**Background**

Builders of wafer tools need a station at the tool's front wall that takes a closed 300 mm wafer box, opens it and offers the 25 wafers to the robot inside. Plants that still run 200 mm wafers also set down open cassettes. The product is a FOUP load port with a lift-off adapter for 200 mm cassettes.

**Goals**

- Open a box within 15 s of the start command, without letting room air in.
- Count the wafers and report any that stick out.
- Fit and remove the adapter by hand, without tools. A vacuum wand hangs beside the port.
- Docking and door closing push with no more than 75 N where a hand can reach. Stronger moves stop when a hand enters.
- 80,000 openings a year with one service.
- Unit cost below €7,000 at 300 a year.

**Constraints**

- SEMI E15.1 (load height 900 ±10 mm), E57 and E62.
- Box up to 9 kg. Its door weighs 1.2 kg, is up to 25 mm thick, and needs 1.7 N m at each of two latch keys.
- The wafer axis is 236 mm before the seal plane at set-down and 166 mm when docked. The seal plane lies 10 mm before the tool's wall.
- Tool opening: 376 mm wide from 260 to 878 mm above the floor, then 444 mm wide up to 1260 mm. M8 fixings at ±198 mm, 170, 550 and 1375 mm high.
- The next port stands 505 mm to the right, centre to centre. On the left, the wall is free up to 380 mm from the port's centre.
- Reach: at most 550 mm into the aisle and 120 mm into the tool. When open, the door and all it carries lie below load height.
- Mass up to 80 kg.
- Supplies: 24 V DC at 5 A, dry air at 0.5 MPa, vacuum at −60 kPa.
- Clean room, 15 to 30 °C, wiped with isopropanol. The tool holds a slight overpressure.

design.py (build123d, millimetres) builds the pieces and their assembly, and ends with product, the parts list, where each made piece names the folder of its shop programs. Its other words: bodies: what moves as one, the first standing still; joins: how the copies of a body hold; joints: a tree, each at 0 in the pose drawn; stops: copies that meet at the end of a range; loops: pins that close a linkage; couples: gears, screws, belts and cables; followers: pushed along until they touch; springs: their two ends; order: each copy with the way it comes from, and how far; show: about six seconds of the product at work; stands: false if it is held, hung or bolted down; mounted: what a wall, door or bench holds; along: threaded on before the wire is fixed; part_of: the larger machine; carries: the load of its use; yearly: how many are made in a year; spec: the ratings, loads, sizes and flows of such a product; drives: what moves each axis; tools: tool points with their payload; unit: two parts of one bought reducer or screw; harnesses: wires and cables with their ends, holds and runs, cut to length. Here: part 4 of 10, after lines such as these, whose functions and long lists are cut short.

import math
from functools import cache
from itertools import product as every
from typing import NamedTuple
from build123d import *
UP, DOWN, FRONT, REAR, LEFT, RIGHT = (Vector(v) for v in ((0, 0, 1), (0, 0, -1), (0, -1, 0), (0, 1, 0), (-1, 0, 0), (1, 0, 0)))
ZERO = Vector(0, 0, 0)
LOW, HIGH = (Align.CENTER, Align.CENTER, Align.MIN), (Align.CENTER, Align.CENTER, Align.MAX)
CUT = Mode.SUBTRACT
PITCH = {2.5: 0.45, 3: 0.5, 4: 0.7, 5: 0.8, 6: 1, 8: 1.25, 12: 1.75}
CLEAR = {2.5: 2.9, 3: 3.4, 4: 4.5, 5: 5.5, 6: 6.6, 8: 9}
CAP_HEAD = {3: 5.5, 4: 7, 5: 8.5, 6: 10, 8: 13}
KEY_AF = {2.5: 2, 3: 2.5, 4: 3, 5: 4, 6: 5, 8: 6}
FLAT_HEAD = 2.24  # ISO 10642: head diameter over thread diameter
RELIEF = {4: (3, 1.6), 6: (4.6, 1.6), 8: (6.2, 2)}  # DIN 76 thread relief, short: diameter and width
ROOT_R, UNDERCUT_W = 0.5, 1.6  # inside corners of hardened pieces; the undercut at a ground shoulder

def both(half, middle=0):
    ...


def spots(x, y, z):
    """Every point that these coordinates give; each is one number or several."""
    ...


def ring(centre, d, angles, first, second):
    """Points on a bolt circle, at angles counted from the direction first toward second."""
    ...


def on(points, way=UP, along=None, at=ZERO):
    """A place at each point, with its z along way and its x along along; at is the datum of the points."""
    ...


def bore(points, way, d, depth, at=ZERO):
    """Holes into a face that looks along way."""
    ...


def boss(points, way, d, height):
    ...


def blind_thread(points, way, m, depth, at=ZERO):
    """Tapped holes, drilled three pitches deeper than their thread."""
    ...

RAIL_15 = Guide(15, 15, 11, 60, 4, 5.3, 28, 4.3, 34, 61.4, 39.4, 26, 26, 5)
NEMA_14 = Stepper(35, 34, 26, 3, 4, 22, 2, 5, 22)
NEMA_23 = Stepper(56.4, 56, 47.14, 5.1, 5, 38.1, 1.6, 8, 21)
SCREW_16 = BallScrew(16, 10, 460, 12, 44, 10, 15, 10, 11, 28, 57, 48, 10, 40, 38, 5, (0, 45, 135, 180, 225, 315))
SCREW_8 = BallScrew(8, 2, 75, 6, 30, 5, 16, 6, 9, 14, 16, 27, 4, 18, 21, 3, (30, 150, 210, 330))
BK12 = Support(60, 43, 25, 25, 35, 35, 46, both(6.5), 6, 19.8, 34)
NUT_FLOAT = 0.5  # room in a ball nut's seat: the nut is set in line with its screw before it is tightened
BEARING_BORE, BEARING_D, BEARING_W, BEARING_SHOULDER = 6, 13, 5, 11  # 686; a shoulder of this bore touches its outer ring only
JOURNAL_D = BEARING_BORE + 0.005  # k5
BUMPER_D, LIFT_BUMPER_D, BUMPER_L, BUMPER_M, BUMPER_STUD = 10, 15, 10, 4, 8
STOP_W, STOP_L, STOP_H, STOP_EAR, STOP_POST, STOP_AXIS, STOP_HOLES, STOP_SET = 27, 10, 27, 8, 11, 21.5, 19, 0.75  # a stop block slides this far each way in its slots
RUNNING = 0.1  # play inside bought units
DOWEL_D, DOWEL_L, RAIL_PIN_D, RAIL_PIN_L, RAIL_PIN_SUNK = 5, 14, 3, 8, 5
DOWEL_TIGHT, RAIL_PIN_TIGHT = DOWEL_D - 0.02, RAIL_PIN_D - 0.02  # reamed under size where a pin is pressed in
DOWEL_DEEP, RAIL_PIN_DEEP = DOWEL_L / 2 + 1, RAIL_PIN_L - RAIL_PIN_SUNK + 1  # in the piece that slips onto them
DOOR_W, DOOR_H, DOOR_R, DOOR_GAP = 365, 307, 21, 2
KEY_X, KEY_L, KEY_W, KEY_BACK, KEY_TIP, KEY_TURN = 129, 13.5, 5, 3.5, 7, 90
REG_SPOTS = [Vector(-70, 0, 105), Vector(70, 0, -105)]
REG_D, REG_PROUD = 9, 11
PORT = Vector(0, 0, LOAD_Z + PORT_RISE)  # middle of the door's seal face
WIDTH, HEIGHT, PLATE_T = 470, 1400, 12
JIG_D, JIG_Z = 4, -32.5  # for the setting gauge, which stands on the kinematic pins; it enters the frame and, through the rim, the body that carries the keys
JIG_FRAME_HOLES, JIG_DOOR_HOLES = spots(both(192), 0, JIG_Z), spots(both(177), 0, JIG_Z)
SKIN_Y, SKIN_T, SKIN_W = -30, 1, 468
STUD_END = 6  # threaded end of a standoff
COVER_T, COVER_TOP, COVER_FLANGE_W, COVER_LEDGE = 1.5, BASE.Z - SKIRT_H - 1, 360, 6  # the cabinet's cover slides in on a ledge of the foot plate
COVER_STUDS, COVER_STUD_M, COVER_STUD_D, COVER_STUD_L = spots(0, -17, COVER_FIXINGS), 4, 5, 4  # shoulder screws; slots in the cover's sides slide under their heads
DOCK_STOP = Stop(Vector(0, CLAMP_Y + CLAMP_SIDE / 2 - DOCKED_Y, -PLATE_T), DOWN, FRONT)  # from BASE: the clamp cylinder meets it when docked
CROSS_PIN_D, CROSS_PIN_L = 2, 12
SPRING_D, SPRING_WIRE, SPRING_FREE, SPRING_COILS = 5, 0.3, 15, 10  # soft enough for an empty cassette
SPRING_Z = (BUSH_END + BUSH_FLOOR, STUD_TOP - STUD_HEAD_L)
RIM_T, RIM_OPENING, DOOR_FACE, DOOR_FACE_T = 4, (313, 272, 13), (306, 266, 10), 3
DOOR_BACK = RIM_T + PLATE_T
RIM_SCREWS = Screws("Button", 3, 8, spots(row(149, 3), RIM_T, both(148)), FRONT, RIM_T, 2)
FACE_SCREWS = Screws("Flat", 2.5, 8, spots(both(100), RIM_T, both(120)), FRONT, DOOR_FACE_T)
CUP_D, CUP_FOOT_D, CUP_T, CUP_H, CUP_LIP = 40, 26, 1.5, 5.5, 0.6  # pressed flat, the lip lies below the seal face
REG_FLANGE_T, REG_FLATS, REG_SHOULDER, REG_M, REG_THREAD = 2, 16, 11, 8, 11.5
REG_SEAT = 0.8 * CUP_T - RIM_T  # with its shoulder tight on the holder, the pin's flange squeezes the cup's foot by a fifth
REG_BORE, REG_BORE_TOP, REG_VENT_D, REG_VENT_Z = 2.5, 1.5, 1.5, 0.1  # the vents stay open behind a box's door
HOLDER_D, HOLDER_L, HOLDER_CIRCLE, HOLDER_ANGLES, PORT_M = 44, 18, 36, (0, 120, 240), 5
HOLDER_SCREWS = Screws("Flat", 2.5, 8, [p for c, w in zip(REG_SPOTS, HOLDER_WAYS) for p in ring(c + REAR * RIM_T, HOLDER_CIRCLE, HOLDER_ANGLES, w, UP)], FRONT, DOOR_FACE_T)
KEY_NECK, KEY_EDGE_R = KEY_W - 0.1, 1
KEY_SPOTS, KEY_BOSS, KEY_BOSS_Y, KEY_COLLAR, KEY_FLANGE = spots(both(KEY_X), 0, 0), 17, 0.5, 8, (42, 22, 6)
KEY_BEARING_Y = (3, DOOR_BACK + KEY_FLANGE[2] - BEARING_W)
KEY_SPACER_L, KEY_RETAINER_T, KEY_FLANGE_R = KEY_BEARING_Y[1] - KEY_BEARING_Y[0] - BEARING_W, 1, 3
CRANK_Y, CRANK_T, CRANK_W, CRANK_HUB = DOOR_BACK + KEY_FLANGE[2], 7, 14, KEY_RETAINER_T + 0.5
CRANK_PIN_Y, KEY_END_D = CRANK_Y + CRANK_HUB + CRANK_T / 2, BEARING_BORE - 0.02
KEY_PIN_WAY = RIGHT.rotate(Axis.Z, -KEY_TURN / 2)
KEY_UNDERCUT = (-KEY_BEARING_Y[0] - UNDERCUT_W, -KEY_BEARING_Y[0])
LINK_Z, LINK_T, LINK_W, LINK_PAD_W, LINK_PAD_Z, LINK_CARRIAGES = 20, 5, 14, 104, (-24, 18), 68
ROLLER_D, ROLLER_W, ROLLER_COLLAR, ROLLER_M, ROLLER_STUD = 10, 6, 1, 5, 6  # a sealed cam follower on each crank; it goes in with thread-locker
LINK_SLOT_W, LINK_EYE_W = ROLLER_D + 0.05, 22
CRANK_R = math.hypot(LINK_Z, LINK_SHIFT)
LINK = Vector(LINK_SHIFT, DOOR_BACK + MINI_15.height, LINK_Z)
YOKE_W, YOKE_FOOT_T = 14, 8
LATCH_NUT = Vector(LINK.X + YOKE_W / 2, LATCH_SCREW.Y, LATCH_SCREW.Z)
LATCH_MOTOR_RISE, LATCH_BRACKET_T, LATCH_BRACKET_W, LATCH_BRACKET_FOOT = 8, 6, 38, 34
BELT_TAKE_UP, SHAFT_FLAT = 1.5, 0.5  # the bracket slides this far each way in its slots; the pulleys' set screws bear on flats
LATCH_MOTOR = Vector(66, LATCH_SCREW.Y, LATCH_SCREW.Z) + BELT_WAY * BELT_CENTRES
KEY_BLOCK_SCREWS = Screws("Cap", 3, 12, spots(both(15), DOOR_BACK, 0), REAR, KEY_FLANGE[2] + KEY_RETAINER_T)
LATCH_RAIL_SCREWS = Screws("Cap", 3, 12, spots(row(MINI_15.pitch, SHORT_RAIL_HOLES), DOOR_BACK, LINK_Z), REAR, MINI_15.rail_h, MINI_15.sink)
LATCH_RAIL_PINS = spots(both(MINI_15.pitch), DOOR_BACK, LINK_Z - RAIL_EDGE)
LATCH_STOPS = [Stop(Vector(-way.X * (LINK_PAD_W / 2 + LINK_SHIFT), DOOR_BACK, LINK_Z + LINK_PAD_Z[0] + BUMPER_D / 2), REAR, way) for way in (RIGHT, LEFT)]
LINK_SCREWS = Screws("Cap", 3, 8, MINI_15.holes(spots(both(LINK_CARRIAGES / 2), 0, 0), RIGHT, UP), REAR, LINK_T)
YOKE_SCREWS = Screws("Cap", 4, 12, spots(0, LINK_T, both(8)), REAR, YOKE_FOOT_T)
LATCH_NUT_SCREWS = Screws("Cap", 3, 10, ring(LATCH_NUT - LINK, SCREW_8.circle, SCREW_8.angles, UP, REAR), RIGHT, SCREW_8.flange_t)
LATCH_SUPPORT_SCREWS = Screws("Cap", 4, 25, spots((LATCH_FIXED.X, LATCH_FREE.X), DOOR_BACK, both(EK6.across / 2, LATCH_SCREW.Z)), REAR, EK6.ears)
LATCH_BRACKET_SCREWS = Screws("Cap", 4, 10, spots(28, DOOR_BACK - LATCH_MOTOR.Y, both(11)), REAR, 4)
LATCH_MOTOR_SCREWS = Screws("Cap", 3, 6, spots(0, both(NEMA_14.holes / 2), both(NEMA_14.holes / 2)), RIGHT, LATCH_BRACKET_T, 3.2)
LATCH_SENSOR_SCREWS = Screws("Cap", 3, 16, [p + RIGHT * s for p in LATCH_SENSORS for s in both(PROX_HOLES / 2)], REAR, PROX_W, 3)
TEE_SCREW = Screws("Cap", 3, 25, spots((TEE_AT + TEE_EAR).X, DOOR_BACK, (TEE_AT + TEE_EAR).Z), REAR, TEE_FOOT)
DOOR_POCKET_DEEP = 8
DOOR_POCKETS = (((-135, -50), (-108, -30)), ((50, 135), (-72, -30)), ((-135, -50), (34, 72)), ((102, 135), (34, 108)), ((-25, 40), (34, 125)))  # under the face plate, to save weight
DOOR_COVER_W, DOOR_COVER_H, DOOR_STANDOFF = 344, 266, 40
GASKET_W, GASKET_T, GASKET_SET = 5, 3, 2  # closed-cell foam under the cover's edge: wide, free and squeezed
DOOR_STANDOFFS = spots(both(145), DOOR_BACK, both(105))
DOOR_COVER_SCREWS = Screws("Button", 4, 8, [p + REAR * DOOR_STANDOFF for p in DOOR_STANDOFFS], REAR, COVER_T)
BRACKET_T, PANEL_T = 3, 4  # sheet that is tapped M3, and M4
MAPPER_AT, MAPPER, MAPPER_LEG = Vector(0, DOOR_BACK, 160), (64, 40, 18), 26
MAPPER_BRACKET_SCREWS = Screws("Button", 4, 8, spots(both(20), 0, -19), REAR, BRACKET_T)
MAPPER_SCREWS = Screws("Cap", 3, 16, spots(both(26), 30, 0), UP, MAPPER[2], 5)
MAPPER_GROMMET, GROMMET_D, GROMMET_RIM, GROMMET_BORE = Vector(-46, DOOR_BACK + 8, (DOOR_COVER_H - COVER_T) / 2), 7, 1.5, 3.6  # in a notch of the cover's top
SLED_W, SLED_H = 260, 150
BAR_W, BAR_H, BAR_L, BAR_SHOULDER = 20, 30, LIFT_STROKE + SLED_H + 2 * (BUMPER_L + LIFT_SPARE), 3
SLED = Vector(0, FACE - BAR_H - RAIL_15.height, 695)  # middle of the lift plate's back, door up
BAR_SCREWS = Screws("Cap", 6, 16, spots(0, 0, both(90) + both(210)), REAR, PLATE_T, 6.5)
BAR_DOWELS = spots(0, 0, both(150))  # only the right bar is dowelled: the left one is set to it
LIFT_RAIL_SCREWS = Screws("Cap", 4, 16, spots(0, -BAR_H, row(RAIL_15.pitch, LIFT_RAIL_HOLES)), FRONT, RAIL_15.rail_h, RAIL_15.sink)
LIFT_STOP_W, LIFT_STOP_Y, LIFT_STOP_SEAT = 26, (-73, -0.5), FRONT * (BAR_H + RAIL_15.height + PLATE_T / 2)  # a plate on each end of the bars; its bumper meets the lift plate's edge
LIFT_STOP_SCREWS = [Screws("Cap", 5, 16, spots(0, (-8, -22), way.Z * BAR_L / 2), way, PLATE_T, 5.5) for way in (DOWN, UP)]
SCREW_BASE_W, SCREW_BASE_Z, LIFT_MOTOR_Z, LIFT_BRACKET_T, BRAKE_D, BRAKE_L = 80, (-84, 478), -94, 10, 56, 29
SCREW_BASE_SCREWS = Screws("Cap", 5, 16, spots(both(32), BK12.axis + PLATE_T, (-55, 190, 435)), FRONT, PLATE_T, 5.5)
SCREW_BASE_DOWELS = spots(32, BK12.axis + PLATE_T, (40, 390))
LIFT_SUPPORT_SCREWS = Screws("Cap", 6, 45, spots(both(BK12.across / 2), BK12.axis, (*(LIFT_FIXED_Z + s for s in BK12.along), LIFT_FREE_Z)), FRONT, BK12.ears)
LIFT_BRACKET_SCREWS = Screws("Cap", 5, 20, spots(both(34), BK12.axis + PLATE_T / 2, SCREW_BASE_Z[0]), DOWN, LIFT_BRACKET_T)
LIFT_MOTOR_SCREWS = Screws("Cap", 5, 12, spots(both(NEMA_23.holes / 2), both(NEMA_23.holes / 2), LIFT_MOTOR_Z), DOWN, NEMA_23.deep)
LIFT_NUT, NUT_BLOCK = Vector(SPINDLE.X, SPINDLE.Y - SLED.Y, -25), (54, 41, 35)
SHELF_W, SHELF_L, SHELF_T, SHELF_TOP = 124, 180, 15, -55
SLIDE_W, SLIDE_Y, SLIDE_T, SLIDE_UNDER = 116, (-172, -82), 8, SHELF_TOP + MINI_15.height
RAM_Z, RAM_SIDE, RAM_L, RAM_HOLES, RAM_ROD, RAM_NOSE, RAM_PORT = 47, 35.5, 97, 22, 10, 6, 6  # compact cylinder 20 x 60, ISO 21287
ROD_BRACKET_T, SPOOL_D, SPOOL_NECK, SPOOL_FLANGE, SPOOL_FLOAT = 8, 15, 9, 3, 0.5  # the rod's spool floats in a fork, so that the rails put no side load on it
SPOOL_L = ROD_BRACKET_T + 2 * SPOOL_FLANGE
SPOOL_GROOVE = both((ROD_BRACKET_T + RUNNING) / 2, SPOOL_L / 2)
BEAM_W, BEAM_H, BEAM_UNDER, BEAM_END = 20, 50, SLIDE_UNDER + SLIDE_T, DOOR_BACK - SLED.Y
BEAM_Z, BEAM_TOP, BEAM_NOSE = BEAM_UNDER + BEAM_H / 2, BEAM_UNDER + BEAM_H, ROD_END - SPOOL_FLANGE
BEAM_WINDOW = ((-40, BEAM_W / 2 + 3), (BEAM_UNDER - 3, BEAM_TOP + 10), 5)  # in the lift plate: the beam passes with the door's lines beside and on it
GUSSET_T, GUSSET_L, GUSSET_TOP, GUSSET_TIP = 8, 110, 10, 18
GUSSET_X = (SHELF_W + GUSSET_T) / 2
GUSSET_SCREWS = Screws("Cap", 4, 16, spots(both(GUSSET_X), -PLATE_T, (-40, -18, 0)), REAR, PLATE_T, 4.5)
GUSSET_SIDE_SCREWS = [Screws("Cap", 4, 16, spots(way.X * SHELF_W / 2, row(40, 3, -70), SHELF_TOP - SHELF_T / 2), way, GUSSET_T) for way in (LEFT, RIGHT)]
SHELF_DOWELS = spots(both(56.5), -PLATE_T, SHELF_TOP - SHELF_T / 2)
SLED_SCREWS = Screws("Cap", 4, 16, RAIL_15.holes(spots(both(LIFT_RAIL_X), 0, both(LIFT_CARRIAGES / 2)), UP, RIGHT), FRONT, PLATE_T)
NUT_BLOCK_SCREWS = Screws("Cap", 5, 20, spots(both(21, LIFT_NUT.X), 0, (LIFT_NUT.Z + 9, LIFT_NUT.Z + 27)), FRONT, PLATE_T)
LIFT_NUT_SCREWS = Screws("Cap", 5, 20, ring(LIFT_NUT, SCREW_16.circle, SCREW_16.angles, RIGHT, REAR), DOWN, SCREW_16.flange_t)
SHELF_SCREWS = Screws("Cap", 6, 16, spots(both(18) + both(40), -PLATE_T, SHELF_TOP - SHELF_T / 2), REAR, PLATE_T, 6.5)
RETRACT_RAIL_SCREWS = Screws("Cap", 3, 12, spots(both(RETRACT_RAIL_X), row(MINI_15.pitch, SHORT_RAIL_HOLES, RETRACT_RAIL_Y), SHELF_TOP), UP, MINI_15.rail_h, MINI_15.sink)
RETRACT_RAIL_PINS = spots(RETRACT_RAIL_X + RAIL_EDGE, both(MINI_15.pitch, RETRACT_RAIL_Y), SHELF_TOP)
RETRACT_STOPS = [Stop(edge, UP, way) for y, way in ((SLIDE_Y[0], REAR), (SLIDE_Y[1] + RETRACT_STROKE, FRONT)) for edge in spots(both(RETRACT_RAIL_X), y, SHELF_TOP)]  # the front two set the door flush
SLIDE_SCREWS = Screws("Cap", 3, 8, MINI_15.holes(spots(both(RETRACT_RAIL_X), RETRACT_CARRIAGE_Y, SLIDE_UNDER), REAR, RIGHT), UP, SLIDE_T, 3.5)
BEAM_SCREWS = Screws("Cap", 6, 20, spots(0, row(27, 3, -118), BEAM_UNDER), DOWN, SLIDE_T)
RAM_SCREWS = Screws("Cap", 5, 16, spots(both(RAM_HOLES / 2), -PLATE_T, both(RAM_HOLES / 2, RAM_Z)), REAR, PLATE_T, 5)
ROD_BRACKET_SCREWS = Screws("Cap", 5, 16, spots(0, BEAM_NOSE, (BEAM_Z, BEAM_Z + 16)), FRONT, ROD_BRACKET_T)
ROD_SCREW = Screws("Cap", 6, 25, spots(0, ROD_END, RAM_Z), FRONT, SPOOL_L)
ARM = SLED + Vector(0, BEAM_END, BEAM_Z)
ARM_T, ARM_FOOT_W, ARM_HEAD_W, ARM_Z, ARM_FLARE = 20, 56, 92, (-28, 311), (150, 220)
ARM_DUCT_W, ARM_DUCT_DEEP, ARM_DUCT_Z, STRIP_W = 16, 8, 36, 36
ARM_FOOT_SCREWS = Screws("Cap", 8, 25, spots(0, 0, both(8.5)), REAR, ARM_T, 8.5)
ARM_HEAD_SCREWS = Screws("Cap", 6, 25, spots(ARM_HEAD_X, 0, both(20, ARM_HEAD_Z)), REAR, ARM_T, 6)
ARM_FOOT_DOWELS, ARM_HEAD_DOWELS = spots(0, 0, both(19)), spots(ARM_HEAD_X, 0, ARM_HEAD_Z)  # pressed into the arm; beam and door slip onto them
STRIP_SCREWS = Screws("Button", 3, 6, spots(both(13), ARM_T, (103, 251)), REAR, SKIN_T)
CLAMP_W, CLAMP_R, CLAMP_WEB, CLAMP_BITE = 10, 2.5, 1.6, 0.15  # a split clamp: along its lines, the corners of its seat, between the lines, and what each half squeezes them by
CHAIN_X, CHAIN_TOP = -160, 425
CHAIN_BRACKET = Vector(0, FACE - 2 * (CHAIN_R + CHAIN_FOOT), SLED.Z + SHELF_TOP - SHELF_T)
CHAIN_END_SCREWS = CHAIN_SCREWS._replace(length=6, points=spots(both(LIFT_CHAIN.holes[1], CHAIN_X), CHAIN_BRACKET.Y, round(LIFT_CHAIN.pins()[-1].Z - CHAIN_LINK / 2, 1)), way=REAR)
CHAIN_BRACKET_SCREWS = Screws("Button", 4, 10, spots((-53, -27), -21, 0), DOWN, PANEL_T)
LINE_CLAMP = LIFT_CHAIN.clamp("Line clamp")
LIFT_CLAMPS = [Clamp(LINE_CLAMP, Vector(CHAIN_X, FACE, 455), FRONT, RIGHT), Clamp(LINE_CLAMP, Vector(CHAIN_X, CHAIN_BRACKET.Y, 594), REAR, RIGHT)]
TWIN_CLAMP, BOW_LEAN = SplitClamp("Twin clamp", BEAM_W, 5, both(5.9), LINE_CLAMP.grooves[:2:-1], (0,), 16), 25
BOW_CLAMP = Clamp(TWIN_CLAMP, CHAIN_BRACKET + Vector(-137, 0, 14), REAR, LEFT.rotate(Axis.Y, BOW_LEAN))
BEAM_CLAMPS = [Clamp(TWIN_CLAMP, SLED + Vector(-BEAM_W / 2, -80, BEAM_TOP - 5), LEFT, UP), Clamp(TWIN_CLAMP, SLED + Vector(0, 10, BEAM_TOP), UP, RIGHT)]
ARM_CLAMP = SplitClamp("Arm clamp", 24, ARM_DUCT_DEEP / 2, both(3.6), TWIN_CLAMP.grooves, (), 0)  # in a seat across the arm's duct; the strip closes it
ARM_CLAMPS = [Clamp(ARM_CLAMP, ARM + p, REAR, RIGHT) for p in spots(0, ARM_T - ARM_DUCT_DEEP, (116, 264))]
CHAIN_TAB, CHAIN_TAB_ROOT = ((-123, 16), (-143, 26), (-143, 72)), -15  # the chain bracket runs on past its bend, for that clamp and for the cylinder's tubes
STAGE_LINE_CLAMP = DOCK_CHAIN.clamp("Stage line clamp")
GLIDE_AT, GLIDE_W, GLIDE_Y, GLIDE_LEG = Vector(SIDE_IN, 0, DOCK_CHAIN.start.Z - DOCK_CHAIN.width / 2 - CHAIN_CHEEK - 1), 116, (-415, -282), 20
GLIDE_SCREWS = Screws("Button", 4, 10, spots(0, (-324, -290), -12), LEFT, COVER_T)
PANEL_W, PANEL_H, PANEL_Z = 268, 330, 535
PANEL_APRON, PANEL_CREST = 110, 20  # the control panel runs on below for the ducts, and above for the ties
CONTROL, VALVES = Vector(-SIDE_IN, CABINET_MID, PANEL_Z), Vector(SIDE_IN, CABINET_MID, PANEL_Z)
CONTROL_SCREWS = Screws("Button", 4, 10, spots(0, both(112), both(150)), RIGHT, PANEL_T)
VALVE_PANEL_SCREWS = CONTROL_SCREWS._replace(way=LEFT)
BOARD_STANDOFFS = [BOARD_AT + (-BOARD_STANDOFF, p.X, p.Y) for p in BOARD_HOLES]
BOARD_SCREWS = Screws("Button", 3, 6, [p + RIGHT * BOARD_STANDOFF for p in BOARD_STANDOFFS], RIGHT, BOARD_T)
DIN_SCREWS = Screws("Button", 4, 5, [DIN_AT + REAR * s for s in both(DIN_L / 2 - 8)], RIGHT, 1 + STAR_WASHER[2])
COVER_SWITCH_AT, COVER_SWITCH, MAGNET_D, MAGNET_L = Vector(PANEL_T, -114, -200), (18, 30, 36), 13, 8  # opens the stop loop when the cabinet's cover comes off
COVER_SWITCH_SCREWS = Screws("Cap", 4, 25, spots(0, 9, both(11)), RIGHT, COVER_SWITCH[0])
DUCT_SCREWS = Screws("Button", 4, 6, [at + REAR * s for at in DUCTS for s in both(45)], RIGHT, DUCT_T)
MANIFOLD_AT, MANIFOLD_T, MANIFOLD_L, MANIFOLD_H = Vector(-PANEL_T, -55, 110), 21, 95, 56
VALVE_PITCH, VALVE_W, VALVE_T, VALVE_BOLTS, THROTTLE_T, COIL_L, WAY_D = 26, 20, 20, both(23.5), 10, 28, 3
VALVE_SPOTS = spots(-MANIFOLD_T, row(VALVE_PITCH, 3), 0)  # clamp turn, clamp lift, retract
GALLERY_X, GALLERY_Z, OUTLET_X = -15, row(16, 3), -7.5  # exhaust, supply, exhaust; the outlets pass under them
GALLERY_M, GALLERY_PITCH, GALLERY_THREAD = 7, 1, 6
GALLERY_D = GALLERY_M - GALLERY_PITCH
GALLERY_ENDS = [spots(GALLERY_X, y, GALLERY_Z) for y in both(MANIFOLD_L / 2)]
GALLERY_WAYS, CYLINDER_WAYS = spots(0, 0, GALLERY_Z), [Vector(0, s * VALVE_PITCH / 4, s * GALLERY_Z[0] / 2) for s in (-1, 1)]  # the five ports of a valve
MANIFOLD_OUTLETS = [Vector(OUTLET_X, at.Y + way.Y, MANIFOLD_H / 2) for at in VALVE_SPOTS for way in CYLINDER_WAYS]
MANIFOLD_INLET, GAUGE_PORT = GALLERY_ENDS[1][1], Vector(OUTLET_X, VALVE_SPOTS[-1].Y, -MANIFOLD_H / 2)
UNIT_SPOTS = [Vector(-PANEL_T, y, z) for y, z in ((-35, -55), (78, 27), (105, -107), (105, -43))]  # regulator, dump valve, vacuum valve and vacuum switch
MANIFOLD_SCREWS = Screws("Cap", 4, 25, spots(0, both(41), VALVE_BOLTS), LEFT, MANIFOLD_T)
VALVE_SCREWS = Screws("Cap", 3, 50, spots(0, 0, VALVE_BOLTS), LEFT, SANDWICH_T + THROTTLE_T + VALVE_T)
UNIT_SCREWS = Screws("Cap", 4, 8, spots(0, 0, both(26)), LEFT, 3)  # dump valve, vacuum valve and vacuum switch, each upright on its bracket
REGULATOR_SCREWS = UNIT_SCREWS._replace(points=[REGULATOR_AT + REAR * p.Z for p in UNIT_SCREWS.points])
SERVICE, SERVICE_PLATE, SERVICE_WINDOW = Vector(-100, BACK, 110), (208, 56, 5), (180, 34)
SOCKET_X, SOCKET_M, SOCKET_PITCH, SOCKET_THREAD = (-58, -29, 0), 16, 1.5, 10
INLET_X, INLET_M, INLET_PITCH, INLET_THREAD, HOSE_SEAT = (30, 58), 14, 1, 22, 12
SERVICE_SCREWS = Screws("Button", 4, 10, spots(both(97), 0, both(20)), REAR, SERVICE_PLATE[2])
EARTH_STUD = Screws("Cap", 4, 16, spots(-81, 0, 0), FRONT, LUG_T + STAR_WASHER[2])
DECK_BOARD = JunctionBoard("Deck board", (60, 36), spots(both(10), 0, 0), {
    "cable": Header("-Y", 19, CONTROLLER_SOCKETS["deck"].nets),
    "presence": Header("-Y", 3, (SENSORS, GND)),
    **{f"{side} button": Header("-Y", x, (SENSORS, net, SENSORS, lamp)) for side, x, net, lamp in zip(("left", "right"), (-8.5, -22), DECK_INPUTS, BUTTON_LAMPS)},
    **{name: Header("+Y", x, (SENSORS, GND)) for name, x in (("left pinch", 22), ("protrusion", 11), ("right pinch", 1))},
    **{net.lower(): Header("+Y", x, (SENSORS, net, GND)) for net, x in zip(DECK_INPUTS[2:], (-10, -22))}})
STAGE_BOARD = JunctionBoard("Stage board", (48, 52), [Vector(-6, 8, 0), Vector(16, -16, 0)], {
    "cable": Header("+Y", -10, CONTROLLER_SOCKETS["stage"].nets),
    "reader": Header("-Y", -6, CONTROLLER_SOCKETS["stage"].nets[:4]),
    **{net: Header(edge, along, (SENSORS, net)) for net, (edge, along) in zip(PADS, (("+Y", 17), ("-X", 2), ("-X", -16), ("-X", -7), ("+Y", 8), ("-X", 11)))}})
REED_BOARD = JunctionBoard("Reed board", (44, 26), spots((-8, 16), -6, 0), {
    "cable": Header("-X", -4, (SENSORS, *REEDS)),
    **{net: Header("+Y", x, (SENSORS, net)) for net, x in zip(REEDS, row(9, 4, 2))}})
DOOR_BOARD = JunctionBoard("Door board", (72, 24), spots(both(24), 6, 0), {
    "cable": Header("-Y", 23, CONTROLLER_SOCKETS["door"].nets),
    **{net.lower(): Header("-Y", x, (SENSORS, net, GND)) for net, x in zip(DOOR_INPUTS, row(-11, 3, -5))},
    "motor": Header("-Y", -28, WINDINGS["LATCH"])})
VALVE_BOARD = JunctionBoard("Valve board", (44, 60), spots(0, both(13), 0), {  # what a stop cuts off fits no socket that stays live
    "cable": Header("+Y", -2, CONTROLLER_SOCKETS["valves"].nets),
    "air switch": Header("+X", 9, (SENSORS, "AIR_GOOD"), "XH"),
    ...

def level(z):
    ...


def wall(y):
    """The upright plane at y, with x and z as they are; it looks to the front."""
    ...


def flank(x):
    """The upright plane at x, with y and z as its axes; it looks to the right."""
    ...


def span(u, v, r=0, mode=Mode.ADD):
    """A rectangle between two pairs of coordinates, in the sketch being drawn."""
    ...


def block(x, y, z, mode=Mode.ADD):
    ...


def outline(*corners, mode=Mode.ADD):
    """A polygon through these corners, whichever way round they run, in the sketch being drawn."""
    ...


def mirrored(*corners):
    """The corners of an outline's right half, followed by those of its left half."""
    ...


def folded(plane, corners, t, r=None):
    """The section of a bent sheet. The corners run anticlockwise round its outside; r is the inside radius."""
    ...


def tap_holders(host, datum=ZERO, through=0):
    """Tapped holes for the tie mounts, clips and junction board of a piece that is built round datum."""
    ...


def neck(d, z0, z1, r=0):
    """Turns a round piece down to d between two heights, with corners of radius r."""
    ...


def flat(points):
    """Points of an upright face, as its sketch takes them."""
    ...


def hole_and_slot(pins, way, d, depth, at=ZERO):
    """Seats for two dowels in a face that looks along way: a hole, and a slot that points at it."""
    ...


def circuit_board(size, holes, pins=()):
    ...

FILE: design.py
def make_stud_spring():
    with BuildPart() as spring:
        Cylinder(SPRING_D / 2, SPRING_Z[1] - SPRING_Z[0], align=LOW)
        Hole(SPRING_D / 2 - SPRING_WIRE)
    return spring.part


# Port door


def make_door_body():
    with BuildPart() as body:
        with BuildSketch(wall(DOOR_BACK)):
            RectangleRounded(DOOR_W, DOOR_H, DOOR_R)
            with Locations(*flat(KEY_SPOTS)):
                Circle(KEY_BOSS / 2, mode=CUT)
            with Locations(*flat(REG_SPOTS)):
                Circle(HOLDER_D / 2, mode=CUT)
        extrude(amount=PLATE_T)
        with BuildSketch(wall(RIM_T)):
            for x, z in DOOR_POCKETS:
                span(x, z, 8)
        extrude(amount=-DOOR_POCKET_DEEP, mode=CUT)
        for screws in (RIM_SCREWS, FACE_SCREWS, LATCH_RAIL_SCREWS, LATCH_SUPPORT_SCREWS, LATCH_SENSOR_SCREWS, TEE_SCREW):
            screws.tap()
        bore(LATCH_RAIL_PINS, REAR, RAIL_PIN_TIGHT, RAIL_PIN_SUNK + 0.5)
        bore(JIG_DOOR_HOLES, FRONT, JIG_D, DOOR_BACK)
        hole_and_slot(ARM_HEAD_DOWELS, REAR, DOWEL_D, PLATE_T, ARM - PORT)
        tap_holders("Door body", PORT, PLATE_T)
        for at in KEY_SPOTS:
            KEY_BLOCK_SCREWS.tap(at)
        LATCH_BRACKET_SCREWS.tap(LATCH_MOTOR)
        MAPPER_BRACKET_SCREWS.tap(MAPPER_AT)
        for stop in LATCH_STOPS:
            stop.screws.tap(through=PLATE_T)
        ARM_HEAD_SCREWS.tap(ARM - PORT, through=PLATE_T)
        blind_thread(DOOR_STANDOFFS, REAR, DOOR_COVER_SCREWS.m, STUD_END + 1)
    return body.part


def make_door_rim():
    with BuildPart() as rim:
        with BuildSketch(wall(RIM_T)):  # SEMI E62 door seal zone
            RectangleRounded(DOOR_W, DOOR_H, DOOR_R)
            RectangleRounded(*RIM_OPENING, mode=CUT)
        extrude(amount=RIM_T)
        bore(JIG_DOOR_HOLES, FRONT, CLEAR[JIG_D], RIM_T)
        RIM_SCREWS.clear()
    return rim.part


def make_door_face():
    with BuildPart() as face:
        with BuildSketch(wall(RIM_T)):
            RectangleRounded(*DOOR_FACE)
            with Locations(*flat(KEY_SPOTS)):
                Circle((KEY_BOSS + 1) / 2, mode=CUT)
            with Locations(*flat(REG_SPOTS)):
                Circle((CUP_FOOT_D + 1) / 2, mode=CUT)
        extrude(amount=DOOR_FACE_T)
        FACE_SCREWS.clear()
        HOLDER_SCREWS.clear()
    return face.part


def make_cup_holder():
    with BuildPart() as holder:
        Cylinder((HOLDER_D - 0.05) / 2, HOLDER_L, align=HIGH)
        chamfer(holder.edges().sort_by(Axis.Z)[0], 1)
        bore([ZERO], UP, REG_M, REG_THREAD)
        bore([ZERO], UP, 6.8, REG_THREAD + 2)
        Hole(PORT_M / 2)
        blind_thread(ring(ZERO, HOLDER_CIRCLE, HOLDER_ANGLES, RIGHT, REAR), UP, HOLDER_SCREWS.m, 6)
    return holder.part


def make_suction_cup():
    hole, foot, lip = REG_SHOULDER / 2 + RUNNING, CUP_FOOT_D / 2, CUP_D / 2
    with BuildPart() as cup:
        with BuildSketch(Plane.XZ):
            outline((hole, 0), (foot, 0), (foot, DOOR_FACE_T + 0.2), (lip, CUP_H - CUP_LIP), (lip, CUP_H), (foot - CUP_T, DOOR_FACE_T + 0.7), (foot - CUP_T, CUP_T), (hole, CUP_T))
        revolve(axis=Axis.Z)
    return cup.part


def make_registration_pin():
    seat = REG_SEAT
    with BuildPart() as pin:
        boss([UP * seat], UP, REG_D - 0.05, REG_PROUD - seat)  # SEMI E62
        fillet(pin.edges().sort_by(Axis.Z)[-1], 4)
        hexagon(REG_FLATS, seat, REG_FLANGE_T)  # a socket reaches it in the cup's well
        boss([UP * seat], DOWN, REG_SHOULDER, seat + RIM_T)
        boss([DOWN * RIM_T], DOWN, REG_M, REG_THREAD - 1)
        chamfer(pin.edges().sort_by(Axis.Z)[0], 0.8)
        neck(RELIEF[REG_M][0], -RIM_T, -RIM_T - RELIEF[REG_M][1])
        bore([UP * REG_BORE_TOP], UP, REG_BORE, 2 * REG_THREAD)  # vacuum comes up this bore and out at both sides
        bore(spots(REG_D, 0, REG_VENT_Z), RIGHT, REG_VENT_D, 2 * REG_D)
    return pin.part


def make_key_block():
    with BuildPart() as housing:
        with BuildSketch(wall(DOOR_BACK)):
            RectangleRounded(*KEY_FLANGE[:2], KEY_FLANGE_R)
        extrude(amount=-KEY_FLANGE[2])
        boss([REAR * DOOR_BACK], FRONT, KEY_BOSS - 0.03, DOOR_BACK - KEY_BOSS_Y)
        bore([REAR * CRANK_Y], REAR, BEARING_D, CRANK_Y - KEY_BEARING_Y[0])  # one H7 seat for two 686 bearings
        bore([ZERO], FRONT, BEARING_SHOULDER, CRANK_Y)
        with Locations(*on([REAR * CRANK_Y], REAR)):  # lead-in
            Cone(BEARING_D / 2, BEARING_D / 2 + ROOT_R, ROOT_R, align=HIGH, mode=CUT)
        KEY_BLOCK_SCREWS.clear()
    return housing.part


def make_outer_spacer():
    with BuildPart() as spacer:
        Cylinder((BEARING_D - RUNNING) / 2, KEY_SPACER_L, align=LOW)
        Hole(BEARING_SHOULDER / 2)
    return spacer.part


def make_inner_spacer():
    with BuildPart() as spacer:
        Cylinder(KEY_COLLAR / 2, KEY_SPACER_L, align=LOW)
        Hole((BEARING_BORE + RUNNING) / 2)
    return spacer.part


def make_bearing_retainer():
    with BuildPart() as retainer:
        with BuildSketch(wall(CRANK_Y)):
            RectangleRounded(*KEY_FLANGE[:2], KEY_FLANGE_R)
            Circle(BEARING_SHOULDER / 2, mode=CUT)
        extrude(amount=-KEY_RETAINER_T)
        KEY_BLOCK_SCREWS.clear()
    return retainer.part


def make_latch_key():
    with BuildPart() as key:
        with BuildSketch(level(KEY_TIP)):  # SEMI E62 head
            RectangleRounded(KEY_W, KEY_L, 1.5)
        extrude(amount=-KEY_TIP)
        fillet(key.edges().group_by(Axis.Z)[-1], KEY_EDGE_R)
        boss([ZERO], DOWN, KEY_COLLAR, KEY_BEARING_Y[0])
        boss([ZERO], DOWN, JOURNAL_D, CRANK_Y)
        boss([DOWN * CRANK_Y], DOWN, KEY_END_D, CRANK_HUB + CRANK_T)
        neck(KEY_NECK, -KEY_BOSS_Y, KEY_BACK, ROOT_R)
        neck(BEARING_BORE - 2 * ROOT_R, *KEY_UNDERCUT, ROOT_R)
        chamfer(key.edges().sort_by(Axis.Z)[0], 0.5)
        bore([DOWN * CRANK_PIN_Y + KEY_PIN_WAY * BEARING_BORE], KEY_PIN_WAY, CROSS_PIN_D, 2 * BEARING_BORE)
    return key.part


def make_key_crank():
    with BuildPart() as crank:
        with BuildSketch(level(CRANK_HUB)):
            SlotCenterPoint((CRANK_R / 2, 0), (CRANK_R, 0), CRANK_W)
        extrude(amount=CRANK_T)
        Cylinder(KEY_COLLAR / 2, CRANK_HUB, align=LOW)  # bears on the inner ring only
        Hole(BEARING_BORE / 2)
        bore(spots(CRANK_R, 0, CRANK_HUB), DOWN, ROLLER_M, CRANK_T)
        bore(spots(0, CRANK_W / 2, CRANK_PIN_Y - CRANK_Y), REAR, CROSS_PIN_D, CRANK_W)
    return crank.part


def make_key_link(stock=0):
    """Each crank's roller rises and falls in an upright slot. The blank has stock on the slots' flanks."""
    rise = CRANK_R - LINK_Z
    with BuildPart() as link:
        with BuildSketch(wall(0)) as plan:
            Rectangle(2 * KEY_X, LINK_W)
            span(both(LINK_PAD_W / 2), LINK_PAD_Z)
            with Locations(*spots(both(KEY_X), rise / 2, 0)):
                Rectangle(LINK_EYE_W, LINK_EYE_W + rise + 2)
                fillet(plan.vertices(), 2)
                SlotCenterToCenter(rise + 2, LINK_SLOT_W - 2 * stock, rotation=90, mode=CUT)
        extrude(amount=-LINK_T)
        LINK_SCREWS.clear()
        YOKE_SCREWS.tap(through=LINK_T)
    return link.part


def make_nut_yoke():
    nut, top = LATCH_NUT - LINK, LINK_T + YOKE_FOOT_T
    with BuildPart() as yoke:
        with BuildSketch(flank(0)):
            span((LINK_T, top), (-14, nut.Z))
            span((nut.Y - 10, top), both(15, nut.Z))
        extrude(amount=YOKE_W / 2, both=True)
        fillet([e for e in yoke.edges().filter_by(Axis.X) if abs(e.center().Y - LINK_T) < 0.1 and e.center().Z > 0], 3.5)
        bore([nut], RIGHT, SCREW_8.nut + NUT_FLOAT, YOKE_W)
        YOKE_SCREWS.clear()
        LATCH_NUT_SCREWS.tap()
    return yoke.part


def make_latch_bracket():
    foot, half, t = DOOR_BACK - LATCH_MOTOR.Y, LATCH_BRACKET_W / 2, LATCH_BRACKET_T
    with BuildPart() as bracket:
        with BuildSketch():
            outline((0, foot), (LATCH_BRACKET_FOOT, foot), (LATCH_BRACKET_FOOT, foot + LATCH_BRACKET_SCREWS.grip), (t, foot + LATCH_BRACKET_SCREWS.grip), (t, half - 1), (0, half - 1))
        extrude(amount=half, both=True)
        bore([ZERO], LEFT, NEMA_14.pilot + 0.1, t)  # NEMA 14 pilot
        LATCH_MOTOR_SCREWS.clear()
        with BuildSketch(wall(foot)):  # slots, to tension the belt
            with Locations(*flat(LATCH_BRACKET_SCREWS.points)):
                SlotCenterToCenter(2 * BELT_TAKE_UP, CLEAR[LATCH_BRACKET_SCREWS.m], rotation=90)
        extrude(amount=-LATCH_BRACKET_SCREWS.grip, mode=CUT)
    return bracket.part


def make_door_cover():
    back, edge, bend = DOOR_BACK + DOOR_STANDOFF + COVER_T, DOOR_BACK + GASKET_SET, 2 * COVER_T
    x, z = DOOR_COVER_W / 2, DOOR_COVER_H / 2
    with BuildPart() as cover:
        extrude(folded(level(0), mirrored((x, edge), (x, back)), COVER_T), amount=z - bend - 1, both=True)
        extrude(folded(flank(0), [(edge, -z), (back, -z), (back, z), (edge, z)], COVER_T), amount=x - bend - 1, both=True)
        for s in (-1, 1):  # the flanges run on to close the corners
            block((s * x, s * (x - COVER_T)), (edge, back - bend - 1), both(z))
            block(both(x - COVER_T - 0.2), (edge, back - bend - 1), (s * z, s * (z - COVER_T)))
        block(both(ARM_HEAD_W / 2 + 0.5), (DOOR_BACK, DOOR_BACK + ARM_T + SKIN_T + 0.5), both(bend, -z), CUT)  # the arm comes in here; its duct leads the cover's air down to the lift slot
        with BuildSketch(level(z)):  # and the mapper's lead here, in its grommet
            SlotCenterPoint((MAPPER_GROMMET.X, edge), (MAPPER_GROMMET.X, MAPPER_GROMMET.Y), GROMMET_D)
        extrude(amount=-bend, mode=CUT)
        DOOR_COVER_SCREWS.clear()
    return cover.part


def make_door_gasket():
    size = (DOOR_COVER_W + 1, DOOR_COVER_H + 1)
    with BuildPart() as gasket:
        with BuildSketch(wall(DOOR_BACK)):
            Rectangle(*size)
            Rectangle(*[side - 2 * GASKET_W for side in size], mode=CUT)
            span(both(ARM_HEAD_W / 2), (-DOOR_H, 0), mode=CUT)
        extrude(amount=-GASKET_T)
    return gasket.part


def make_mapper_bracket():
    with BuildPart() as bracket:
        extrude(folded(flank(0), [(MAPPER[1] + 2 * BRACKET_T, 0), (0, 0), (0, -MAPPER_LEG)], BRACKET_T), amount=MAPPER[0] / 2, both=True)
        MAPPER_BRACKET_SCREWS.clear()
        MAPPER_SCREWS.tap(through=BRACKET_T)
    return bracket.part


def make_door_arm():
    with BuildPart() as arm:
        with BuildSketch(wall(0)) as plan:
            outline(*mirrored((ARM_FOOT_W / 2, ARM_Z[0]), (ARM_FOOT_W / 2, ARM_FLARE[0]), (ARM_HEAD_W / 2, ARM_FLARE[1]), (ARM_HEAD_W / 2, ARM_Z[1])))
            fillet(plan.vertices(), 10)
        extrude(amount=-ARM_T)
        block(both(ARM_DUCT_W / 2), (ARM_T - ARM_DUCT_DEEP, ARM_T), (ARM_DUCT_Z, ARM_Z[1]), CUT)  # duct for the door's lines
        with BuildSketch(wall(ARM_T)):
            for clamp in ARM_CLAMPS:
                span(both((ARM_CLAMP.length + RUNNING) / 2), both((CLAMP_W + RUNNING) / 2, (clamp.at - ARM).Z), CLAMP_R)
        extrude(amount=ARM_DUCT_DEEP, mode=CUT)
        with BuildSketch(wall(0)):
            SlotCenterPoint((0, ARM_DUCT_Z + 12), (0, ARM_DUCT_Z), ARM_DUCT_W)
        extrude(amount=-ARM_T, mode=CUT)
        bore(ARM_FOOT_DOWELS + ARM_HEAD_DOWELS, FRONT, DOWEL_TIGHT, DOWEL_L / 2 + 0.5)
        ARM_FOOT_SCREWS.clear()
        ARM_HEAD_SCREWS.clear()
        STRIP_SCREWS.tap()
    return arm.part


def make_arm_strip():
    with BuildPart() as strip:
        with BuildSketch(wall(ARM_T)):
            span(both(STRIP_W / 2), (ARM_DUCT_Z - 12, ARM_Z[1]), 2)
        extrude(amount=-SKIN_T)
        STRIP_SCREWS.clear()
    return strip.part


# Lift and retract slide


def make_rail_bar():
    with BuildPart() as bar:
        block(both(BAR_W / 2), (-BAR_H, 0), both(BAR_L / 2))
        block((RAIL_15.rail_w / 2, BAR_W / 2), (-BAR_H - BAR_SHOULDER, 0), both(BAR_L / 2))  # the rail is pushed against this shoulder
        hole_and_slot(BAR_DOWELS, REAR, DOWEL_D, DOWEL_DEEP)
        for screws in (BAR_SCREWS, LIFT_RAIL_SCREWS, *LIFT_STOP_SCREWS):
            screws.tap()
    return bar.part


def make_lift_stop():
    with BuildPart() as stop:
        with BuildSketch():
            span(both(LIFT_STOP_W / 2), LIFT_STOP_Y, 3)
        extrude(amount=PLATE_T)
        bore([LIFT_STOP_SEAT], DOWN, BUMPER_M, PLATE_T)
        LIFT_STOP_SCREWS[1].clear(DOWN * BAR_L / 2)
    return stop.part


def make_stop_block():
    with BuildPart() as stop:
        with BuildSketch():
            Rectangle(STOP_L, STOP_W)
            with GridLocations(1, STOP_HOLES, 1, 2):
                SlotCenterToCenter(2 * STOP_SET, CLEAR[DOCK_STOP.screws.m], mode=CUT)
        extrude(amount=STOP_EAR)
        Box(STOP_L, STOP_POST, STOP_H, align=LOW)
        bore(spots(STOP_L / 2, 0, STOP_AXIS), RIGHT, BUMPER_M, STOP_L)
    return stop.part


def make_screw_base():
    with BuildPart() as base:
        with BuildSketch(wall(BK12.axis)):
            span(both(SCREW_BASE_W / 2), SCREW_BASE_Z)
            for z in ((15, 175), (205, 420)):  # windows save weight
                span(both(22), z, 10, CUT)
        extrude(amount=-PLATE_T)
        hole_and_slot(SCREW_BASE_DOWELS, REAR, DOWEL_D, PLATE_T)
        SCREW_BASE_SCREWS.clear()
        LIFT_BRACKET_SCREWS.tap()
        LIFT_SUPPORT_SCREWS.tap(through=PLATE_T)
    return base.part


def make_lift_bracket():
    with BuildPart() as bracket:
        with BuildSketch(level(LIFT_MOTOR_Z)):
            span(both(SCREW_BASE_W / 2), (-32, BK12.axis + PLATE_T - 0.5), 2)
            Circle((NEMA_23.pilot + 0.1) / 2, mode=CUT)  # NEMA 23 pilot
        extrude(amount=LIFT_BRACKET_T)
        LIFT_MOTOR_SCREWS.tap(through=LIFT_BRACKET_T)
        LIFT_BRACKET_SCREWS.clear()
    return bracket.part


def make_nut_block():
    with BuildPart() as holder:
        block(both(NUT_BLOCK[0] / 2, LIFT_NUT.X), (0, NUT_BLOCK[1]), (LIFT_NUT.Z, LIFT_NUT.Z + NUT_BLOCK[2]))
        bore([LIFT_NUT], DOWN, SCREW_16.nut + NUT_FLOAT, NUT_BLOCK[2])
        LIFT_NUT_SCREWS.tap()
        NUT_BLOCK_SCREWS.tap()
    return holder.part

def make_lift_plate():
    with BuildPart() as plate:
        with BuildSketch(wall(0)):
            RectangleRounded(SLED_W, SLED_H, 5)
            span(*BEAM_WINDOW, CUT)
            for x, z in (((-57, -24), (-42, 60)), ((24, 88), (24, 60))):  # windows save weight
                span(x, z, 10, CUT)
        extrude(amount=PLATE_T)
        bore(SHELF_DOWELS, FRONT, DOWEL_TIGHT, PLATE_T)
        tap_holders("Lift plate", SLED, PLATE_T)
        for screws in (SLED_SCREWS, NUT_BLOCK_SCREWS, SHELF_SCREWS, GUSSET_SCREWS, RAM_SCREWS):
            screws.clear()
    return plate.part


def make_lift_shelf():
    with BuildPart() as shelf:
        with BuildSketch(level(SHELF_TOP)):
            span(both(SHELF_W / 2), (-PLATE_T - SHELF_L, -PLATE_T))
            span(both(24), (-175, -45), 10, CUT)  # saves weight
        extrude(amount=-SHELF_T)
        for screws in (SHELF_SCREWS, RETRACT_RAIL_SCREWS, *[stop.screws for stop in RETRACT_STOPS], *GUSSET_SIDE_SCREWS):
            screws.tap()
        hole_and_slot(SHELF_DOWELS, REAR, DOWEL_D, DOWEL_DEEP)
        CHAIN_BRACKET_SCREWS.tap(CHAIN_BRACKET - SLED)
        bore(RETRACT_RAIL_PINS, UP, RAIL_PIN_TIGHT, RAIL_PIN_SUNK + 0.5)
    return shelf.part


def make_shelf_gusset():
    back, nose, under = -PLATE_T, -PLATE_T - GUSSET_L, SHELF_TOP - SHELF_T + 0.5
    with BuildPart() as gusset:
        with BuildSketch(flank(0)):
            outline((back, under), (back, GUSSET_TOP), (back - GUSSET_TIP, GUSSET_TOP), (nose, SHELF_TOP), (nose, under))
        extrude(amount=GUSSET_T / 2, both=True)
        GUSSET_SIDE_SCREWS[1].clear(LEFT * GUSSET_X)
        GUSSET_SCREWS.tap(LEFT * GUSSET_X)
    return gusset.part


def make_slide_plate():
    with BuildPart() as plate:
        with BuildSketch(level(SLIDE_UNDER)):
            span(both(SLIDE_W / 2), SLIDE_Y, 3)
        extrude(amount=SLIDE_T)
        SLIDE_SCREWS.clear()
        BEAM_SCREWS.clear()
    return plate.part


def make_arm_beam():
    with BuildPart() as beam:
        block(both(BEAM_W / 2), (BEAM_NOSE, BEAM_END), (BEAM_UNDER, BEAM_TOP))
        BEAM_SCREWS.tap()
        ROD_BRACKET_SCREWS.tap()
        ARM_FOOT_SCREWS.tap(ARM - SLED)
        hole_and_slot(ARM_FOOT_DOWELS, REAR, DOWEL_D, DOWEL_DEEP, ARM - SLED)
        for clamp in BEAM_CLAMPS:
            clamp.screws.tap(-SLED)
    return beam.part


def make_rod_bracket():
    with BuildPart() as bracket:
        with BuildSketch(wall(BEAM_NOSE)):
            span(both(BEAM_W / 2), (BEAM_Z - 10, RAM_Z + SPOOL_D / 2), 3)
            SlotCenterPoint((0, RAM_Z + SPOOL_D), (0, RAM_Z), SPOOL_NECK + 2 * SPOOL_FLOAT, mode=CUT)
        extrude(amount=ROD_BRACKET_T)
        ROD_BRACKET_SCREWS.clear()
    return bracket.part


def make_rod_spool():
    with BuildPart() as spool:
        Cylinder(SPOOL_D / 2, SPOOL_L, align=LOW)
        neck(SPOOL_NECK, *SPOOL_GROOVE)
        Hole((ROD_SCREW.m + 2 * RUNNING) / 2)
    return spool.part


def make_chain_bracket():
    end = CHAIN_END_SCREWS.points[0].Z - CHAIN_BRACKET.Z
    left = CHAIN_X - LINE_CLAMP.length / 2 - 1
    with BuildPart() as bracket:
        extrude(folded(flank(left), [(0, end - 10), (0, 0), (-30, 0)], PANEL_T), amount=-left - 18)
        block((left, CHAIN_TAB[0][0] + PANEL_T), (-30, 0), (CHAIN_TAB_ROOT, 0), CUT)  # this corner passes the terminals
        with BuildSketch(wall(0)) as tab:
            outline((left, CHAIN_TAB_ROOT), (CHAIN_TAB[0][0], CHAIN_TAB_ROOT), *CHAIN_TAB, (left, CHAIN_TAB[-1][1]))
            fillet([v for v in tab.vertices() if v.Y > 0], 3)
        extrude(amount=PANEL_T)
        tap_holders("Chain bracket", CHAIN_BRACKET, PANEL_T)
        CHAIN_END_SCREWS.tap(-CHAIN_BRACKET, PANEL_T)
        CHAIN_BRACKET_SCREWS.clear()
        for clamp in (LIFT_CLAMPS[1], BOW_CLAMP):
            clamp.screws.tap(-CHAIN_BRACKET, PANEL_T)
    return bracket.part


# Wiring


def make_chain_shelf():
    with BuildPart() as shelf:
        extrude(folded(wall(GLIDE_Y[1]), [(0, -GLIDE_LEG), (0, 0), (-GLIDE_W, 0)], COVER_T), amount=GLIDE_Y[1] - GLIDE_Y[0])
        fillet(shelf.edges().filter_by(Axis.Z).group_by(Axis.X)[0], 5)
        GLIDE_SCREWS.clear()
    return shelf.part


def clamp_half(sizes):
    with BuildPart() as half:
        with BuildSketch(wall(0)):
            span(both(sizes.length / 2), (0, sizes.height))
            for x, d in zip(sizes.lanes, sizes.grooves):
                with Locations((x, sizes.height + CLAMP_BITE)):
                    Circle(d / 2, mode=CUT)
        extrude(amount=CLAMP_W / 2, both=True)
        if sizes.holes:
            bore(spots(sizes.holes, 0, sizes.height), UP, CLEAR[3], sizes.height)
        else:
            fillet(half.edges().filter_by(Axis.Z), CLAMP_R)
    return half.part


def make_line_clamp():
    return clamp_half(LINE_CLAMP)


def make_stage_line_clamp():
    return clamp_half(STAGE_LINE_CLAMP)


def make_arm_clamp():
    return clamp_half(ARM_CLAMP)


def make_twin_clamp():
    return clamp_half(TWIN_CLAMP)


def make_deck_board():
    return circuit_board(DECK_BOARD.size, DECK_BOARD.holes)


def make_stage_board():
    return circuit_board(STAGE_BOARD.size, STAGE_BOARD.holes)


def make_reed_board():
    return circuit_board(REED_BOARD.size, REED_BOARD.holes)


def make_door_board():
    return circuit_board(DOOR_BOARD.size, DOOR_BOARD.holes)


def make_valve_board():
    return circuit_board(VALVE_BOARD.size, VALVE_BOARD.holes)


# Controls and air


def make_control_panel():
    with BuildPart() as panel:
        with BuildSketch(flank(0)):
            span(both(PANEL_W / 2), (-PANEL_H / 2 - PANEL_APRON, PANEL_H / 2 + PANEL_CREST), 5)
        extrude(amount=PANEL_T)
        CONTROL_SCREWS.clear()
        tap_holders("Control panel", CONTROL, PANEL_T)
        bore(BOARD_STANDOFFS, RIGHT, BOARD_SCREWS.m, PANEL_T)
        for screws in (DIN_SCREWS, DUCT_SCREWS):
            screws.tap(through=PANEL_T)
        COVER_SWITCH_SCREWS.tap(COVER_SWITCH_AT, through=PANEL_T)
    return panel.part


def make_valve_panel():
    with BuildPart() as panel:
        with BuildSketch(flank(0)):
            RectangleRounded(PANEL_W, PANEL_H, 5)
        extrude(amount=-PANEL_T)
        VALVE_PANEL_SCREWS.clear()
        tap_holders("Valve panel", VALVES, PANEL_T)
        MANIFOLD_SCREWS.tap(MANIFOLD_AT, through=PANEL_T)
        REGULATOR_SCREWS.tap(through=PANEL_T)
        for at in UNIT_SPOTS[1:]:
            UNIT_SCREWS.tap(at, through=PANEL_T)
    return panel.part


def make_valve_manifold():
    core = PORT_M - PITCH[PORT_M]
    with BuildPart() as manifold:
        block((-MANIFOLD_T, 0), both(MANIFOLD_L / 2), both(MANIFOLD_H / 2))
        bore(GALLERY_ENDS[0], FRONT, GALLERY_D, MANIFOLD_L)
        for ends, way in zip(GALLERY_ENDS, (FRONT, REAR)):
            bore(ends, way, GALLERY_M, 2 * GALLERY_THREAD)
        bore([GAUGE_PORT], DOWN, GALLERY_M, GALLERY_THREAD + 2)
        bore([GAUGE_PORT], DOWN, GALLERY_D, (MANIFOLD_H + GALLERY_D) / 2)
        bore(VALVE_SPOTS[-1:], LEFT, WAY_D, MANIFOLD_T + OUTLET_X)  # the last valve's supply port goes on down to the pressure switch
        bore(MANIFOLD_OUTLETS, UP, PORT_M, PORT_M)
        for at in VALVE_SPOTS:
            bore(GALLERY_WAYS, LEFT, WAY_D, MANIFOLD_T + GALLERY_X, at)
            bore(CYLINDER_WAYS, LEFT, WAY_D, MANIFOLD_T + OUTLET_X, at)
            for way in CYLINDER_WAYS:
                bore(spots(OUTLET_X, at.Y + way.Y, MANIFOLD_H / 2), UP, core, (MANIFOLD_H + core) / 2 - way.Z)
            VALVE_SCREWS.tap(at)
        MANIFOLD_SCREWS.clear()
    return manifold.part


def make_service_plate():
    with BuildPart() as plate:
        with BuildSketch(wall(0)):
            RectangleRounded(*SERVICE_PLATE[:2], 4)
        extrude(amount=-SERVICE_PLATE[2])
        bore(spots(SOCKET_X, 0, 0), FRONT, SOCKET_M, SERVICE_PLATE[2])  # M16 x 1.5 for M12 sockets
        bore(spots(INLET_X, 0, 0), FRONT, INLET_M, SERVICE_PLATE[2])  # M14 x 1 for bulkhead unions
        SERVICE_SCREWS.clear()
        EARTH_STUD.tap(through=SERVICE_PLATE[2])
    return plate.part


# Standard parts


def hexagon(flats, z, height, mode=Mode.ADD):
    with BuildSketch(level(z)) as section:
        RegularPolygon(flats / 2, 6, major_radius=False)
    extrude(section.sketch, amount=height, mode=mode)


def disc(d, z0, z1, mode=Mode.ADD):
    with Locations((0, 0, (z0 + z1) / 2)):
        Cylinder(d / 2, abs(z1 - z0), mode=mode)


def make_cap_screw(m, length):
    with BuildPart() as screw:
        disc(CAP_HEAD[m], 0, m)
        disc(m, 0, -length)
        chamfer(screw.edges().sort_by(Axis.Z)[-1], m / 12)
        hexagon(KEY_AF[m], m, -0.55 * m, CUT)
    return screw.part


def make_flat_screw(m, length):
    with BuildPart() as screw:
        Cone(m / 2, FLAT_HEAD * m / 2, (FLAT_HEAD - 1) * m / 2, align=HIGH)
        disc(m, 0, -length)
        hexagon(0.65 * m, 0, -0.45 * m, CUT)
    return screw.part


def make_button_screw(m, length):
    r, height = 0.95 * m, 0.55 * m
    with BuildPart() as screw:
        with BuildSketch(Plane.XZ):
            with BuildLine():
                Polyline((0.42 * m, height), (0, height), (0, -length), (m / 2, -length), (m / 2, 0), (r, 0), (r, m / 12))
                RadiusArc((r, m / 12), (0.42 * m, height), -m)
            make_face()
        revolve(axis=Axis.Z)
        hexagon(0.65 * m, height, -0.35 * m, CUT)
    return screw.part


def make_set_screw(m, length):
    with BuildPart() as screw:
        disc(m, 0, -length)
        chamfer(screw.edges().sort_by(Axis.Z)[0], 0.12 * m)
        hexagon(m / 2, 0, -0.4 * length, CUT)
    return screw.part


def make_dowel(d, length):
    with BuildPart() as pin:
        disc(d, 0, length)
        chamfer(pin.edges().filter_by(GeomType.CIRCLE), d / 10)
    return pin.part


def make_nut(m, flats, height):
    with BuildPart() as nut:
        hexagon(flats, 0, height)
        Hole(m / 2)
    return nut.part


def make_sleeve(inside, outside, length):
    with BuildPart() as sleeve:
        disc(outside, 0, length)
        Hole(inside / 2)
    return sleeve.part


def make_clip(groove, t, outside, mouth):
    with BuildPart() as clip:
        disc(outside, 0, t)
        Hole(groove / 2)
        block((0, outside), both(mouth / 2), (0, t), CUT)
    return clip.part


def make_standoff(m, flats, length):
    with BuildPart() as standoff:
        hexagon(flats, 0, length)
        disc(m, 0, -STUD_END)
        bore([UP * length], UP, m, 2 * m)
    return standoff.part


def make_cover_stud():
    with BuildPart() as stud:
        disc(COVER_STUD_M, 0, -STUD_END)
        disc(COVER_STUD_D, 0, COVER_STUD_L)
        disc(2 * COVER_STUD_D, COVER_STUD_L, COVER_STUD_L + 2.5)
        hexagon(3, COVER_STUD_L + 2.5, -2, CUT)
    return stud.part


def make_bumper(d):
    with BuildPart() as bumper:
        disc(d, 0, BUMPER_L)
        disc(BUMPER_M, 0, -BUMPER_STUD)
    return bumper.part
